We need a foot-operated lift stand for motocross and enduro bikes. Riders work on chains and wheels alone in the paddock. They need both hands to steady the bike, so one foot has to do the lifting. The stand goes in under the engine, takes the bike by its frame rails and gets the wheels off the ground. Rate it for 150 kg, and nothing should stay bent after one and a half times that.

When it's down, the top can't be more than 350 mm off the floor or it won't go under. From there it has to rise at least 90 mm. Keep the foot effort under 600 N at full load. It must stay up by itself once the foot comes off, and come down again with the same foot, in a riding boot. The bike needs a non-slip surface of at least 250 x 200 mm that doesn't wobble. It travels in a van, so when it's down the whole thing should fit a space 450 x 360 mm and 480 mm high, and weigh no more than 6.5 kg. Expect mud, rain and a pressure washer.

We're planning on 2,000 a year at a middle price: not the cheapest on the shelf, but not a luxury either. We're a small tube and welding shop. There's no money for press tools, moulds or castings, and the welding fixtures have to be simple.

# The design

**What the foot has to do**

150 kg is about 1500 N. Lifting that with less than 600 N means the foot must travel at least two and a half times as far as the bike, so 90 mm of lift needs well over 225 mm of pedal travel. The deck must rise straight, because the rider is only balancing the bike.

A parallelogram of swinging arms is simple, but it locks only if the arms pass the vertical. With 150 mm arms and 100 mm of lift, the deck would then move 141 mm sideways (150 x cos 19.5°), dragging the bike along. I choose one square column with a square sleeve sliding on it. Square tubes also stop the deck turning, which round ones would do only with a key.

**Staying up without a catch**

A pawl would hold the deck, but the rider would need a second control to release it. A linkage that goes past its dead point needs none. Two 72 mm links stand on a fixed pivot A, 60 mm above the floor. They carry the lever at B, and the lever's short end lifts the sleeve at C. B to C is 96 mm. At the dead point C is 60 + √(168² − 113²) = 184 mm up, from 81 mm at rest. The lever then settles against its stop, the bush at A, leaving 102.5 mm of lift.

There B lies 7.5 mm past the line from A to C, and the deck has dropped 0.9 mm from its peak. The weight now presses the lever onto the stop. Releasing 150 kg takes about 1500 x 26/412 = 95 N of toe lift. Past the line, though, the load drives the pedal up with as much as 460 N, and a toe underneath can't brake it. A bought one-way damper must; its size is to be worked out.

The pedal is 313 mm from B, a ratio of 3.3 to 1. A straight lever would not work: locked, it points 50° down from C at 183 mm, and meets the floor after 240 mm. I bend it 47° at a 100 mm radius. At rest the pedal then stands 436 mm high, close beside the deck, and locked it stays about 53 mm off the floor.

**Loads and sections**

Mid-stroke, the force along the pedal's path is 1500 x 97/316 = 460 N. The lever bends most at B. At one and a half times the load that is 690 N x 313 mm = 216 N·m, on a section modulus of about 980 mm³ through the bush's hole, or 220 MPa. S235 would have almost nothing left, so the 25 x 25 x 2 mm lever is S355.

Near the dead point the links carry about 1500/sin 47.7° = 2.0 kN between them. They are 16 x 4 mm flats. The sideways part, 1370 N at C, and the 32 mm offset of C put about 270 N·m into the column's root. On 35 x 35 x 2 mm tube that is 102 MPa. The spine under it is 50 x 20 x 3 mm, with the thick wall because the column's moment enters through its top face. Column, spine, pivot post, bushes at A and B, and cross member are also S355; the other welded steel is S235.

The first push is mostly outward: 434 N at 425 mm height, about 187 N·m with the small downward part if the feet stand 360 mm apart over their outsides. The bike's weight would then resist with 1500 x 0.1775 = 266 N·m about the foot's edge. That is enough for the push, but not for someone standing on the locked pedal, so the foot on that side stands 70 mm further out, 430 mm over both. There the push makes 181 N·m, against 1500 x 0.2475 = 371 N·m.

**A slide that moves but hardly rocks**

The sleeve is 40 x 40 x 2 mm precision tube, 243 mm long. Its mouth clears the spine by 7 mm at rest, and 140 mm still overlaps when raised. The weld seam and the ears' welds distort the bore, so it is broached to 36.1 mm after the ears are on. Over 0.08 mm of paint on the column, that leaves 0.94 mm of play.

**Pivots that survive mud**

Nothing turns on a bolt. The links turn on 10.8 mm journals at the ends of the turned bushes, at about 1000/(10.8 x 4) = 23 MPa. The lever's nose turns on a 12 mm spacer between the ears. The M8 lock nuts tighten against bush ends and spacer, so the joints stay both tight and free. The spacer is 39.4 mm long between coated ears 39.84 mm apart, so it slips in, and the nut closes the ears on it.

Two extension springs run from B to the spine. They are stretched throughout, pulling roughly 7 to 34 N each. They hold the empty stand shut when down and past the line when up.

**The deck**

The deck is 280 x 220 x 15 mm birch plywood with a non-slip film, about 0.6 kg. A 3 mm steel plate of that size would weigh 1.45 kg. Four large-head blind rivets hold it to two 25 mm square rails, because the inside of a rail can't be reached once its ends are plugged.

**Making 2,000 a year**

Almost everything is sawn from stock tube and drilled in jigs. The lever is bent first; its seats and mitre are then milled in one set-up, located on the face that meets the stop, because those positions decide the lock. Ears and links are laser-cut, and their pivot holes drilled. The bushes at A and B are turned from bright bar. The three weldments, base, lifting frame and lever, are MIG-welded and powder-coated with the pivots' running faces and the sleeve's bore masked. Spine, posts and lever drain through 5 mm holes. Bolts, nuts, washers, shims, springs, rivets and tube plugs are bought.

**Assembly**

Weld the base. Weld the ears to the sleeve, broach it, then add cross member and rails. Weld the bushes and pedal to the lever. Coat, press in the plugs and rivet the deck. Grease the column and lower the sleeve over it. Bolt the lever's nose between the ears, hook on the springs, lift the lever, and fit shims, links and bolts.

**Check against the brief**

- Lowered height, 350 mm: met, 310 mm, or 312 mm over the rivet heads. The pedal stands higher, at 436 mm, and stays beside the bike; its room next to the footpeg is to be tested.
- Lift, 90 mm: met, 102.5 mm. Whether that frees both wheels depends on each bike's suspension; to be tested.
- 150 kg, and no set at 1.5 times: shown for the lever, 220 MPa, and the column, 1.5 x 102 = 153 MPa, both against 355 MPa. The other parts and the welds are still to be worked out, and the whole stand is to be load-tested.
- Foot effort, 600 N: missed. Along the pedal's path it is 460 N, perhaps 500 N with friction. A foot pushing straight down needs more than 600 N for the first 55 mm or so of lift, and about 1500 x 104/72 = 2200 N at the very start. The rider must push outward first. That is the price of a pedal that stands close to the deck. But outward is toward the rider, who can't drag 434 N that way with one foot and both hands on the bike. A new linkage with a fold-out pedal must be laid out, at more cost.
- Stays up alone: met, 7.5 mm past the line.
- Release in a riding boot: missed. Past the line nothing brakes the pedal against as much as 460 N; the damper's stroke, force and mountings are to be worked out. The toe has 53 mm of room, but a very thick boot gets only its tip under; to be tested.
- Surface, 250 x 200 mm: met, 280 x 220 mm, broken only by a rivet head near each corner.
- No wobble: missed, by about 1 mm up or down at the deck's ends. At the tubes' limits the play may reach an estimated 1.8 mm; to be tested. The sleeve could also turn almost 2° on the column, 4.6 mm at those ends, unless the links hold it. Pads that take up the play must be worked out.
- Van space, 450 x 360 x 480 mm: met, 430 x 320 x 436 mm with pedal and plugs.
- Mass, 6.5 kg: about 5.7 kg, of which steel is 5.0 kg. That leaves 0.8 kg for the damper, the fold-out pedal and the pads; to be weighed.
- Mud and washing: drained and greased, not sealed; to be tested. The column's paint will scuff where the sleeve slides, and the bare steel will rust; the same pads, or zinc under the paint, must prevent that.
- No press tools, moulds or castings: met.
- Simple welding fixtures: three are needed, one for each weldment; to be tested.
- Middle price, at 2,000 a year: not costed; the price and the hours per stand are to be worked out with the damper, new pedal and pads included.

One warning belongs on the stand: nobody may stand on the locked pedal. Some will all the same. With both feet equally far from the column, the middle of the pedal would lie 224 mm beyond the edge on which the stand would tip. With a 105 kg bike, about 860 N on it would tip the stand (1030 N of bike and 54 N of stand, x 178/224). So the foot on the pedal side stands 70 mm further out, and with the longer spine's weight tipping takes 1086 x 248/154 = 1750 N.

Not yet in the model below:
- Damper: it holds up release.
- New linkage and fold-out pedal: they hold up release too, and the sums for lift, lock, tipping, van space and mass must be done again with them.
- Pads between sleeve and column: they hold up release too.

design.py (build123d, millimetres) builds the pieces and their assembly, and ends with product, the parts list, where each made piece names the folder of its shop programs. Its other words: bodies: what moves as one, the first standing still; joins: how the copies of a body hold; joints: a tree, each at 0 in the pose drawn; stops: copies that meet at the end of a range; loops: pins that close a linkage; springs: their two ends; order: each copy with the way it comes from, and how far; show: about six seconds of the product at work; set: formed after fitting; carries: the load of its use; yearly: how many are made in a year; spec: the ratings, loads, sizes and flows of such a product.

FILE: design.py
"""Foot-lever lift stand for dirt bikes, 150 kg, lowered. Pivots: A links to base, B links to lever, C lever to sleeve."""
from math import acos, atan2, cos, degrees, dist, hypot, radians, sin, sqrt

from build123d import *


RATED_LOAD = 1500  # N

# Stock tubes: width, height, wall, corner radius
SQUARE_TUBE = (25, 25, 1.5, 2.5)  # feet and rails
FLAT_TUBE = (50, 20, 3, 4.5)  # spine and cross member; the spine's top wall carries the post's moment
POST_TUBE = (35, 35, 2, 3)  # precision tube EN 10305-5, within 0.25
SLEEVE_TUBE = (40, 40, 2, 3)  # precision tube EN 10305-5
SLEEVE_BORE = 36.1  # broached, for 0.9 of play on the coated post
STUB_TUBE = (15, 30, 2, 3)  # pivot post
LEVER_TUBE = (25, 25, 2, 3)
PEDAL_TUBE = (15, 35, 1.5, 7.5)  # flat oval
SQUARE, SQUARE_WALL = SQUARE_TUBE[0], SQUARE_TUBE[2]
FLAT_W, FLAT_H = FLAT_TUBE[:2]
SLEEVE_W, LEVER_H = SLEEVE_TUBE[0], LEVER_TUBE[0]

A, C = (-145, 60), (-32, 81)

# Base
FOOT_L, SPINE_L = 310, 380
SPINE_X = -35  # its middle; the foot on the pedal side stands 70 further out, for those who stand on the locked pedal
POST_L = 250  # its top is the lower stop
FEET_X = (SPINE_X - (SPINE_L + SQUARE) / 2, SPINE_X + (SPINE_L + SQUARE) / 2)
BASE_Z = SQUARE / 2
SPINE_TOP = BASE_Z + FLAT_H / 2
HOOK_HOLE, HOOK_HOLE_D = (-32, 14), 5
VENT_D = 5  # vents and drains
DRAINS_X = (A[0], 0)  # under the two posts

# Lifting frame and deck
DECK_L, DECK_W, DECK_T = 280, 220, 15
RAIL_L, SLEEVE_L = 275, 243
POST_TOP = SPINE_TOP + POST_L
RAIL_Y, RAIL_Z = (DECK_W - SQUARE) / 2, POST_TOP + FLAT_H / 2
CROSS_L = DECK_W - 2 * SQUARE
DECK_Z = RAIL_Z + SQUARE / 2
RIVET_X = 123
RIVET_HOLE_D, DECK_HOLE_D = 5.1, 6  # for 4.8 blind rivets, with room for the coat, and play in the deck
EAR_T, EAR_R, EAR_LAP, EAR_RISE = 3, 12, 10, 39

# Linkage. Nothing turns on a bolt: the links turn on the bushes' journals, the lever's nose on a spacer, and the nuts are tightened against these
LINK_L, LINK_W, LINK_T = 72, 16, 4
BORE = 8.4  # clears M8, ISO 273 fine
PLAY = 0.2  # in the pivots and the nose bush's saddle
BUSH_D, BUSH_L, BUSH_CHAMFER = 13, 48, 0.2  # bright bar h9; its length between the shoulders
EYE_D = 11  # in the links
JOURNAL_D, JOURNAL_L = EYE_D - PLAY, 6  # through shim and link, with 1 of side play
SPACER_D, SPACER_L = 12, SLEEVE_W - 0.6  # slips between the coated ears on an undersize sleeve too; the nut closes them on it
NOSE_BUSH_D, NOSE_BUSH_L = 20, SPACER_L - 1  # shuts the lever's bore, and turns free between the ears
SADDLE = 4  # depth of the bush's seat in the pivot post
STUB_L = A[1] - BUSH_D / 2 + SADDLE - SPINE_TOP

# Lever: C is its origin, and its short leg runs along -x
LEVER_B = (-96, -3.5)
SHORT_LEG, BEND_R, BEND, LONG_LEG = 93, 100, 47, 232
MITRE, PEDAL_L = 34, 120
LEVER_DRAIN_X = -18  # in the underside

# Extension springs with long hooks, bought from a spring maker to these sizes
WIRE, COIL_D, COILS = 1.3, 15, 17
SPRING_LEG, COIL_L, HOOK_R, SPRING_Y = 38, 73, 4, 23  # as fitted
SPRING_FREE = 104  # inside the hooks, wound open; each pulls 7 to 34 N

# Bought parts
BOLT_D, BOLT_PITCH, BOLT_THREAD, HEX, HEAD_H = 8, 1.25, 22, 13, 5.3  # DIN 931 M8
LINK_BOLT_L, EAR_BOLT_L = 75, 70  # the ear bolt's plain shank passes both ears
NUT_HEX_H, NUT_H = 6.8, 9.2  # ISO 7040 M8
WASHER_D, WASHER_BORE, WASHER_T = 16, 8.4, 1.6  # ISO 7089 M8
SHIM_D, SHIM_T = 17, 1  # DIN 988 11 x 17
PLUG_HEAD, PLUG_DEPTH = 5, 10
PLUG_GRIP = 0.08  # the ribs are about 0.8 over the bore and fold back like barbs; drawn as fitted
RIVET_D, RIVET_HEAD_D, RIVET_HEAD_H = 4.8, 16, 1.6

SIDES = (-1, 1)


def bearing(p, q):
    """Direction from p to q, in degrees from +x toward +z."""
    return degrees(atan2(q[1] - p[1], q[0] - p[0]))


def step(p, length, angle):
    return p[0] + length * cos(radians(angle)), p[1] + length * sin(radians(angle))


def corner(a, b, opposite):
    """A triangle's angle between its sides a and b."""
    return degrees(acos((a * a + b * b - opposite * opposite) / (2 * a * b)))


def xyz(p, y=0):
    return p[0], y, p[1]


BEND_CENTRE = (-SHORT_LEG, BEND_R)
BEND_END = step(BEND_CENTRE, BEND_R, 270 - BEND)
LEVER_TIP = step(BEND_END, LONG_LEG, 180 - BEND)
PEDAL_FACING = 180 - BEND - MITRE
ARM = hypot(*LEVER_B)
LINK_ANGLE = bearing(A, C) + corner(LINK_L, dist(A, C), ARM)
B = step(A, LINK_L, LINK_ANGLE)
LEVER_ANGLE = bearing(B, C) - bearing(LEVER_B, (0, 0))

# Raised, B lies 7.5 past the line from A to C, the load holds the lever's bend down on the bush at A, and the pedal is 53 off the floor
STOP_R = BEND_R + (LEVER_H + BUSH_D) / 2
STOP_A = step(LEVER_B, LINK_L, bearing(LEVER_B, BEND_CENTRE) + corner(LINK_L, dist(LEVER_B, BEND_CENTRE), STOP_R))  # A, seen from the lever
STROKE = A[1] + sqrt(hypot(*STOP_A) ** 2 - (C[0] - A[0]) ** 2) - C[1]
PEAK = A[1] + sqrt((LINK_L + ARM) ** 2 - (C[0] - A[0]) ** 2) - C[1]  # at the dead point
SWING = bearing(A, (C[0], C[1] + STROKE)) - bearing(STOP_A, (0, 0)) - LEVER_ANGLE
LINK_DOWN = bearing(STOP_A, LEVER_B) + LEVER_ANGLE + SWING - LINK_ANGLE  # at the stop
LINK_UP = degrees(acos((C[0] - ARM - A[0]) / LINK_L)) - LINK_ANGLE  # with B level with C

BUSH_END = BUSH_L / 2 + JOURNAL_L
LINK_Y = (BUSH_L / 2 + SHIM_T + BUSH_END - LINK_T) / 2  # inner face
HEAD_Y = BUSH_END + WASHER_T
EAR_Y = SLEEVE_W / 2 + EAR_T  # outer face
EAR_PEAK = (-C[0] - SLEEVE_W / 2, EAR_RISE)  # from C, at the sleeve's face
EAR_BACK = EAR_PEAK[0] + EAR_LAP
EAR_TANGENT = step((0, 0), EAR_R, bearing((0, 0), EAR_PEAK) + degrees(acos(EAR_R / hypot(*EAR_PEAK))))
EAR_OUTLINE = [EAR_TANGENT, EAR_PEAK, (EAR_BACK, EAR_RISE), (EAR_BACK, -EAR_R), (0, -EAR_R)]
COIL_R = (COIL_D - WIRE) / 2
SPRING_L, SPRING_ANGLE = dist(B, HOOK_HOLE), bearing(B, HOOK_HOLE)


def tube_section(stock, plane):
    w, h, wall, r = stock
    with BuildSketch(plane) as section:
        for inset, mode in ((0, Mode.ADD), (wall, Mode.SUBTRACT)):
            if 2 * r == w:
                SlotOverall(h - 2 * inset, w - 2 * inset, rotation=90, mode=mode)
            else:
                RectangleRounded(w - 2 * inset, h - 2 * inset, r - inset, mode=mode)
    return section.sketch


def tube(stock, length, plane):
    """A sawn length, centred on the plane."""
    with BuildPart() as piece:
        extrude(tube_section(stock, plane), length / 2, dir=plane.z_dir, both=True)
    return piece.part


def ring(outside, bore, length, both=False):
    with BuildPart() as piece:
        with BuildSketch():
            Circle(outside / 2)
            Circle(bore / 2, mode=Mode.SUBTRACT)
        extrude(amount=length / 2 if both else length, both=both)
    return piece.part


def make_foot():
    return tube(SQUARE_TUBE, FOOT_L, Plane.YZ)


def make_spine():
    with BuildPart() as spine:
        add(tube(FLAT_TUBE, SPINE_L, Plane.YZ.offset(SPINE_X)))
        with Locations(Plane.XZ), Locations((HOOK_HOLE[0], HOOK_HOLE[1] - BASE_Z)):
            Hole(HOOK_HOLE_D / 2)
        with Locations(*[(x, 0) for x in DRAINS_X]):
            Hole(VENT_D / 2)
    return spine.part


def make_post():
    return tube(POST_TUBE, POST_L, Plane.XY)


def make_pivot_post():
    with BuildPart() as post:
        add(tube(STUB_TUBE, STUB_L, Plane.XY))
        with Locations(Plane.XZ), Locations((0, STUB_L / 2 - SADDLE + BUSH_D / 2)):
            Hole(BUSH_D / 2)
    return post.part


def make_bush():
    with BuildPart() as bush:
        Cylinder(JOURNAL_D / 2, 2 * BUSH_END)
        chamfer(bush.edges().filter_by(GeomType.CIRCLE), BUSH_CHAMFER)
        Cylinder(BUSH_D / 2, BUSH_L)
        Hole(BORE / 2)
    return bush.part


def make_nose_bush():
    return ring(NOSE_BUSH_D, SPACER_D + PLAY, NOSE_BUSH_L, both=True)


def make_spacer():
    return ring(SPACER_D, BORE, SPACER_L, both=True)


def make_sleeve():
    _, _, wall, r = SLEEVE_TUBE
    with BuildPart() as sleeve:
        add(tube(SLEEVE_TUBE, SLEEVE_L, Plane.XY))
        with BuildSketch():
            RectangleRounded(SLEEVE_BORE, SLEEVE_BORE, r - wall)
        extrude(amount=SLEEVE_L / 2, both=True, mode=Mode.SUBTRACT)
    return sleeve.part


def make_cross_member():
    with BuildPart() as member:
        add(tube(FLAT_TUBE, CROSS_L, Plane.YZ))
        with BuildSketch():  # vents into the sleeve
            Circle(VENT_D / 2)
        extrude(amount=-FLAT_H, mode=Mode.SUBTRACT)
    return member.part


def make_rail():
    with BuildPart() as rail:
        add(tube(SQUARE_TUBE, RAIL_L, Plane.YZ))
        with BuildSketch(), GridLocations(2 * RIVET_X, 0, 2, 1):
            Circle(RIVET_HOLE_D / 2)
        extrude(amount=SQUARE, mode=Mode.SUBTRACT)
    return rail.part


def make_ear():
    with BuildPart() as ear:
        with BuildSketch():
            with BuildLine():
                Polyline(EAR_OUTLINE)
                ThreePointArc(EAR_OUTLINE[0], (-EAR_R, 0), EAR_OUTLINE[-1])
            make_face()
            Circle(BORE / 2, mode=Mode.SUBTRACT)
        extrude(amount=EAR_T)
    return ear.part


def make_link():
    with BuildPart() as link:
        with BuildSketch():
            SlotCenterToCenter(LINK_L, LINK_W)
            with GridLocations(LINK_L, 0, 2, 1):
                Circle(EYE_D / 2, mode=Mode.SUBTRACT)
        extrude(amount=LINK_T)
    return link.part


def make_lever():
    with BuildPart() as lever:
        with BuildLine(Plane.XZ) as path:
            Line((0, 0), (-SHORT_LEG, 0))
            CenterArc(BEND_CENTRE, BEND_R, 270, -BEND)
            Line(BEND_END, step(LEVER_TIP, LEVER_H, 180 - BEND))
        sweep(tube_section(LEVER_TUBE, Plane.YZ), path.wire())
        split(bisect_by=Plane(xyz(LEVER_TIP), z_dir=xyz(step((0, 0), 1, PEDAL_FACING))), keep=Keep.BOTTOM)
        with Locations(Plane.XZ):
            Hole((NOSE_BUSH_D + PLAY) / 2)  # the saddle at C
            with Locations(LEVER_B):
                Hole(BUSH_D / 2)
        with BuildSketch(), Locations((LEVER_DRAIN_X, 0)):
            Circle(VENT_D / 2)
        extrude(amount=-LEVER_H, mode=Mode.SUBTRACT)
    return lever.part


def make_pedal():
    return tube(PEDAL_TUBE, PEDAL_L, Plane.XY)


def make_deck():
    with BuildPart() as deck:
        with BuildSketch():
            Rectangle(DECK_L, DECK_W)
            with GridLocations(2 * RIVET_X, 2 * RAIL_Y, 2, 2):
                Circle(DECK_HOLE_D / 2, mode=Mode.SUBTRACT)
        extrude(amount=DECK_T)
    return deck.part


def make_spring():
    """Along z from the bush at B. A wide hook lies round the bush, and a narrow one, a quarter turn on, goes into the spine."""
    r, lead, turn = COIL_R, 3, 25
    bow = (BUSH_D + WIRE) / 2
    leg = (FLAT_W - FLAT_TUBE[2]) / 2 + HOOK_R - SPRING_Y
    hook = SPRING_L - HOOK_HOLE_D / 2 - sqrt((HOOK_R - WIRE / 2) ** 2 - (FLAT_TUBE[2] / 2) ** 2)
    with BuildPart() as spring:
        with BuildLine() as path:
            coil = Helix(COIL_L / (COILS + (90 - 2 * turn) / 360), COIL_L, r, center=(0, 0, SPRING_LEG), mode=Mode.PRIVATE).rotate(Axis.Z, turn)
            Line((-bow, 0, 2 * lead), (-bow, 0, 0))
            ThreePointArc((-bow, 0, 0), (0, 0, -bow), (bow, 0, 0))
            upper = Line((bow, 0, 0), (bow, 0, SPRING_LEG - lead))
            Spline(upper @ 1, coil @ 0, tangents=(upper % 1, coil % 0))
            add(coil)
            lower = Line((0, leg, SPRING_LEG + COIL_L + 2 * lead), (0, leg, hook))
            Spline(coil @ 1, lower @ 0, tangents=(coil % 1, lower % 0))
            ThreePointArc(lower @ 1, (0, leg - HOOK_R, hook + HOOK_R), (0, leg - 2 * HOOK_R, hook))
        with BuildSketch(Plane((-bow, 0, 2 * lead))):
            Circle(WIRE / 2)
        sweep(path=path.wire())
    return spring.part


def make_plug():
    bore, r = SQUARE - 2 * SQUARE_WALL, SQUARE_TUBE[3]
    with BuildPart() as plug:
        with BuildSketch():
            RectangleRounded(SQUARE, SQUARE, r)
        extrude(amount=PLUG_HEAD)
        fillet(plug.edges().group_by(Axis.Z)[-1], 2)
        with BuildSketch():  # hollow shank with three ribs
            RectangleRounded(bore - 2, bore - 2, 2)
        extrude(amount=-PLUG_DEPTH)
        with BuildSketch(*[Plane.XY.offset(-PLUG_DEPTH * k / 4) for k in (1, 2, 3)]):
            RectangleRounded(bore + PLUG_GRIP, bore + PLUG_GRIP, r - SQUARE_WALL + PLUG_GRIP / 2)
        extrude(amount=-1)
        with BuildSketch():
            RectangleRounded(bore - 5, bore - 5, 1)
        extrude(amount=-PLUG_DEPTH, mode=Mode.SUBTRACT)
    return plug.part


def make_rivet():
    grip, r, core = DECK_T + SQUARE_WALL, RIVET_D / 2, 1.3
    with BuildPart() as rivet:
        with BuildSketch(Plane.XZ):
            with BuildLine():  # as set; the bulb inside the rail
                Polyline((core, RIVET_HEAD_H), (core, -grip - 5), (r, -grip - 5), (r + 1, -grip - 2), (r + 1, -grip), (r, -grip), (r, 0), (RIVET_HEAD_D / 2, 0), (RIVET_HEAD_D / 2, 0.5))
                RadiusArc((RIVET_HEAD_D / 2, 0.5), (core, RIVET_HEAD_H), -30)
            make_face()
        revolve()
    return rivet.part


def hexagon(height):
    with BuildPart() as blank:
        with BuildSketch():
            RegularPolygon(HEX / 2, 6, major_radius=False)
        extrude(amount=height)
        with BuildSketch(Plane.XZ):
            Polygon((0, 0), (HEX / 2, 0), (HEX / 2 + 1.3, 1), (HEX / 2 + 1.3, height - 1), (HEX / 2, height), (0, height), align=None)
        revolve(mode=Mode.INTERSECT)
    return blank.part


def make_bolt(length):
    with BuildPart() as bolt:
        add(hexagon(HEAD_H))
        Cylinder(BOLT_D / 2, length, align=(Align.CENTER, Align.CENTER, Align.MAX))
        chamfer(bolt.edges().sort_by(Axis.Z)[0], 0.6)
    return bolt.part


def make_nut():
    with BuildPart() as nut:
        add(hexagon(NUT_HEX_H))
        with Locations((0, 0, NUT_HEX_H)):
            Cone(6.1, 5.2, NUT_H - NUT_HEX_H, align=(Align.CENTER, Align.CENTER, Align.MIN))
        Hole(BOLT_D / 2)
    return nut.part


def make_washer():
    return ring(WASHER_D, WASHER_BORE, WASHER_T)


def make_shim():
    return ring(SHIM_D, EYE_D, SHIM_T)


def across(p, y, side, turn=0):
    """At (x, z) = p and y out from the middle on that side, with its own z pointing outward."""
    return Plane(xyz(p, side * y), x_dir=xyz(step((0, 0), 1, turn)), z_dir=(0, side, 0)).location


if __name__ == "__main__":
    foot, rail, ear, link, bush, spring = make_foot(), make_rail(), make_ear(), make_link(), make_bush(), make_spring()
    plug, rivet, link_bolt, nut, washer, shim = make_plug(), make_rivet(), make_bolt(LINK_BOLT_L), make_nut(), make_washer(), make_shim()
    on_lever = Location(xyz(C), (0, -LEVER_ANGLE, 0))
    assembly = Compound(children=[
        Location((0, 0, BASE_Z)) * make_spine(),  # Spine-1
        *[Location((x, 0, BASE_Z), (0, 0, 90)) * foot for x in FEET_X],  # Foot
        Location((0, 0, SPINE_TOP + POST_L / 2)) * make_post(),  # Post-1
        Location((A[0], 0, SPINE_TOP + STUB_L / 2)) * make_pivot_post(),  # Pivot post-1
        *[across(p, 0, 1) * bush for p in (A, B)],  # Bush
        Location((0, 0, POST_TOP - SLEEVE_L / 2)) * make_sleeve(),  # Sleeve-1
        Location((0, 0, RAIL_Z), (0, 0, 90)) * make_cross_member(),  # Cross member-1
        *[Location((0, s * RAIL_Y, RAIL_Z)) * rail for s in SIDES],  # Rail
        *[across(C, y, -1) * ear for y in (EAR_Y - EAR_T, -EAR_Y)],  # Ear
        Location((0, 0, DECK_Z)) * make_deck(),  # Deck-1
        on_lever * make_lever(),  # Lever-1
        across(C, 0, 1) * make_nose_bush(),  # Nose bush-1
        across(C, 0, 1) * make_spacer(),  # Spacer-1
        on_lever * across(step(LEVER_TIP, PEDAL_TUBE[0] / 2, PEDAL_FACING), 0, 1, PEDAL_FACING) * make_pedal(),  # Pedal-1
        *[across(step(A, LINK_L / 2, LINK_ANGLE), LINK_Y, s, LINK_ANGLE) * link for s in SIDES],  # Link
        *[across(B, SPRING_Y, s, SPRING_ANGLE - s * 90) * Rot(90, 0, 0) * spring for s in SIDES],  # Spring
        *[across(p, HEAD_Y, -1) * link_bolt for p in (A, B)],  # Link bolt
        across(C, EAR_Y, -1, 30) * make_bolt(EAR_BOLT_L),  # Ear bolt-1
        *[across(p, BUSH_L / 2, s) * shim for p in (A, B) for s in SIDES],  # Shim
        *[across(p, BUSH_END, s) * washer for p in (A, B) for s in SIDES],  # Washer
        *[across(C, y, 1) * washer for y in (EAR_Y, EAR_Y + WASHER_T)],  # Washer
        *[across(p, y, 1) * nut for p, y in ((A, HEAD_Y), (B, HEAD_Y), (C, EAR_Y + 2 * WASHER_T))],  # Lock nut
        *[across((x, BASE_Z), FOOT_L / 2, end) * plug for x in FEET_X for end in SIDES],  # Plug
        *[Location((end * RAIL_L / 2, s * RAIL_Y, RAIL_Z), (0, end * 90, 0)) * plug for s in SIDES for end in SIDES],  # Plug
        *[Location((end * RIVET_X, s * RAIL_Y, DECK_Z + DECK_T)) * rivet for s in SIDES for end in SIDES],  # Rivet
    ])

STEEL, STRONG_STEEL = "mild steel S235", "structural steel S355"
BLACK, YELLOW = "black paint", "#eafc00 paint"


def copies(name, *numbers):
    return [f"{name}-{n}" for n in numbers]


def made(name, finish, material=STEEL):
    return {"folder": name.lower().replace(" ", "_"), "material": material, "finish": finish}


def bolt_data(length):
    thread = {"male": True, "d": BOLT_D, "pitch": BOLT_PITCH, "from": [0, 0, BOLT_THREAD - length], "to": [0, 0, -length]}
    return {"bought": f"hexagon bolt DIN 931 M8x{length} 8.8", "material": "bolt steel 23MnB4", "finish": "zinc steel", "threads": [thread]}


def put(names, way, travel):
    return {"put": names, "from": way, "travel": travel}


UP, DOWN, NEAR, FAR, LEFT, RIGHT = [0, 0, 1], [0, 0, -1], [0, -1, 0], [0, 1, 0], [-1, 0, 0], [1, 0, 0]
LINKS = {"near link": -LINK_Y - LINK_T / 2, "far link": LINK_Y + LINK_T / 2}

product = {
    "name": "Foot-lever lift stand for dirt bikes",
    "yearly": 2000,
    "pieces": {
        **{n: made(n, BLACK, STRONG_STEEL) for n in ("Spine", "Post", "Pivot post", "Lever", "Bush")},
        **{n: made(n, BLACK) for n in ("Foot", "Nose bush", "Pedal", "Link")},
        **{n: made(n, YELLOW) for n in ("Sleeve", "Rail", "Ear")},
        "Cross member": made("Cross member", YELLOW, STRONG_STEEL),
        "Spacer": made("Spacer", "zinc steel"),
        "Deck": made("Deck", "#54463f plastic", "plywood"),
        "Spring": {"bought": f"extension spring with long hooks, wire {WIRE} EN 10270-1 DH, outer {COIL_D}, {COILS} coils, free length {SPRING_FREE}, 0.67 N/mm", "material": "spring steel", "finish": "blackened steel"},
        "Link bolt": bolt_data(LINK_BOLT_L),
        "Ear bolt": bolt_data(EAR_BOLT_L),
        "Washer": {"bought": "ISO7089 M8"},
        "Shim": {"bought": f"shim ring DIN 988 {EYE_D} x {SHIM_D} x {SHIM_T}", "material": "steel DC01", "finish": "zinc steel"},
        "Lock nut": {"bought": "ISO7040 M8"},
        "Plug": {"bought": "ribbed plug for square tube 25 x 25 x 1.5", "material": "LDPE", "finish": "black plastic"},
        "Rivet": {"bought": "blind rivet 4.8 x 22, large head 16, grip 14 to 18", "material": "aluminium 5052-H32", "finish": "aluminium", "set": True},
    },
    "bodies": {  # the shims are free to turn, and are counted with their bushes
        "base": ["Spine-1"],
        "table": ["Sleeve-1", "Cross member-1", "Deck-1", "Ear bolt-1", "Spacer-1", "Lock nut-3", *copies("Washer", 5, 6), *copies("Rail", 1, 2), *copies("Ear", 1, 2), *copies("Plug", 5, 6, 7, 8), *copies("Rivet", 1, 2, 3, 4)],
        "lever": ["Lever-1", "Bush-2", "Nose bush-1", "Pedal-1", "Link bolt-2", "Lock nut-2", *copies("Washer", 3, 4), *copies("Shim", 3, 4)],
        "near link": ["Link-1"],
        "far link": ["Link-2"],
    },
    "joins": [
        # MIG fillet welds; their beads are left off
        *[["Spine-1", other, "weld"] for other in ("Foot-1", "Foot-2", "Post-1", "Pivot post-1")],
        ["Pivot post-1", "Bush-1", "weld"],
        *[["Sleeve-1", other, "weld"] for other in ("Cross member-1", "Ear-1", "Ear-2")],
        *[["Cross member-1", other, "weld"] for other in copies("Rail", 1, 2)],
        *[["Lever-1", other, "weld"] for other in ("Bush-2", "Nose bush-1", "Pedal-1")],
        *[[f"Plug-{n + 1}", ("Foot-1", "Foot-2", "Rail-1", "Rail-2")[n // 2], "press"] for n in range(8)],
        *[[f"Rivet-{n + 1}", f"Rail-{n // 2 + 1}", "stake"] for n in range(4)],  # blind rivets, set by pulling their mandrels
    ],

    "joints": [
        {"name": "lift", "type": "slide", "on": "base", "moves": "table", "at": [0, 0, POST_TOP], "axis": UP, "range": [0, PEAK]},
        {"name": "tread", "type": "hinge", "on": "table", "moves": "lever", "at": xyz(C), "axis": NEAR, "range": [0, SWING]},
        *[{"name": body, "type": "hinge", "on": "base", "moves": body, "at": xyz(A, y), "axis": NEAR, "range": [LINK_DOWN, LINK_UP]} for body, y in LINKS.items()],
    ],
    "loops": [{"between": [body, "lever"], "at": xyz(B, y), "axis": NEAR} for body, y in LINKS.items()],
    "stops": [
        {"joint": "tread", "at": 0, "between": ["Cross member-1", "Post-1"]},
        {"joint": "tread", "at": SWING, "between": ["Lever-1", "Bush-1"]},
    ],
    "springs": [{"copy": f"Spring-{n}", "from": ["lever", xyz(B, s * SPRING_Y)], "to": ["base", xyz(HOOK_HOLE, s * SPRING_Y)]} for n, s in enumerate(SIDES, 1)],

    "order": [
        {"put": ["Spine-1"]},
        put(["Pivot post-1"], UP, 30),
        put(["Foot-1"], LEFT, 30),
        put(["Foot-2"], RIGHT, 30),
        put(["Bush-1"], UP, 30),
        put(["Post-1"], UP, 30),
        put(copies("Plug", 1, 3), NEAR, 20),
        put(copies("Plug", 2, 4), FAR, 20),
        {"group": "table", "steps": [
            {"put": ["Sleeve-1"]},
            put(["Ear-1"], NEAR, 30),
            put(["Ear-2"], FAR, 30),
            put(["Cross member-1"], UP, 30),  # once the sleeve is broached
            put(["Rail-1"], NEAR, 30),
            put(["Rail-2"], FAR, 30),
            put(copies("Plug", 5, 7), LEFT, 20),
            put(copies("Plug", 6, 8), RIGHT, 20),
            put(["Deck-1"], UP, 30),
            put(copies("Rivet", 1, 2, 3, 4), UP, 30),
        ]},
        put(["@table"], UP, POST_L),  # post, journals and spacer are greased
        {"group": "lever", "steps": [
            {"put": ["Lever-1"]},
            put(["Bush-2", "Nose bush-1"], NEAR, 50),
            put(["Pedal-1"], UP, 30),
            put(["Spacer-1"], NEAR, 50),
        ]},
        put(["@lever"], [-2, 0, 1], 150),
        put(["Ear bolt-1"], NEAR, 80),
        put(["Washer-5"], FAR, 30),
        put(["Washer-6"], FAR, 30),
        put(["Lock nut-3"], FAR, 30),  # all three nuts are tightened to 12 Nm
        put(["Spring-1"], NEAR, 40),
        put(["Spring-2"], FAR, 40),
        put(copies("Shim", 1, 3), NEAR, 20),
        put(["Link-1"], NEAR, 20),
        put(copies("Shim", 2, 4), FAR, 20),
        put(["Link-2"], FAR, 20),
        put(copies("Washer", 1, 3), NEAR, 20),
        put(copies("Link bolt", 1, 2), NEAR, 80),
        put(copies("Washer", 2, 4), FAR, 30),
        put(copies("Lock nut", 1, 2), FAR, 30),
    ],
    "show": [{"move": {"tread": angle}, "seconds": seconds} for angle, seconds in ((SWING, 2.5), (SWING, 1), (0, 2.5))],
    "carries": [{"on": ["Deck-1"], "newtons": RATED_LOAD}],
    "spec": {
        "work": [{"drive": "tread", "by": "foot", "out": "lift", "travel": 100, "newtons": RATED_LOAD}],
        "loads": [{"on": "Deck-1", "newtons": RATED_LOAD, "way": DOWN}, {"joint": "tread", "newtons": 600}],
        "size": [None, 320, None],
    },
}
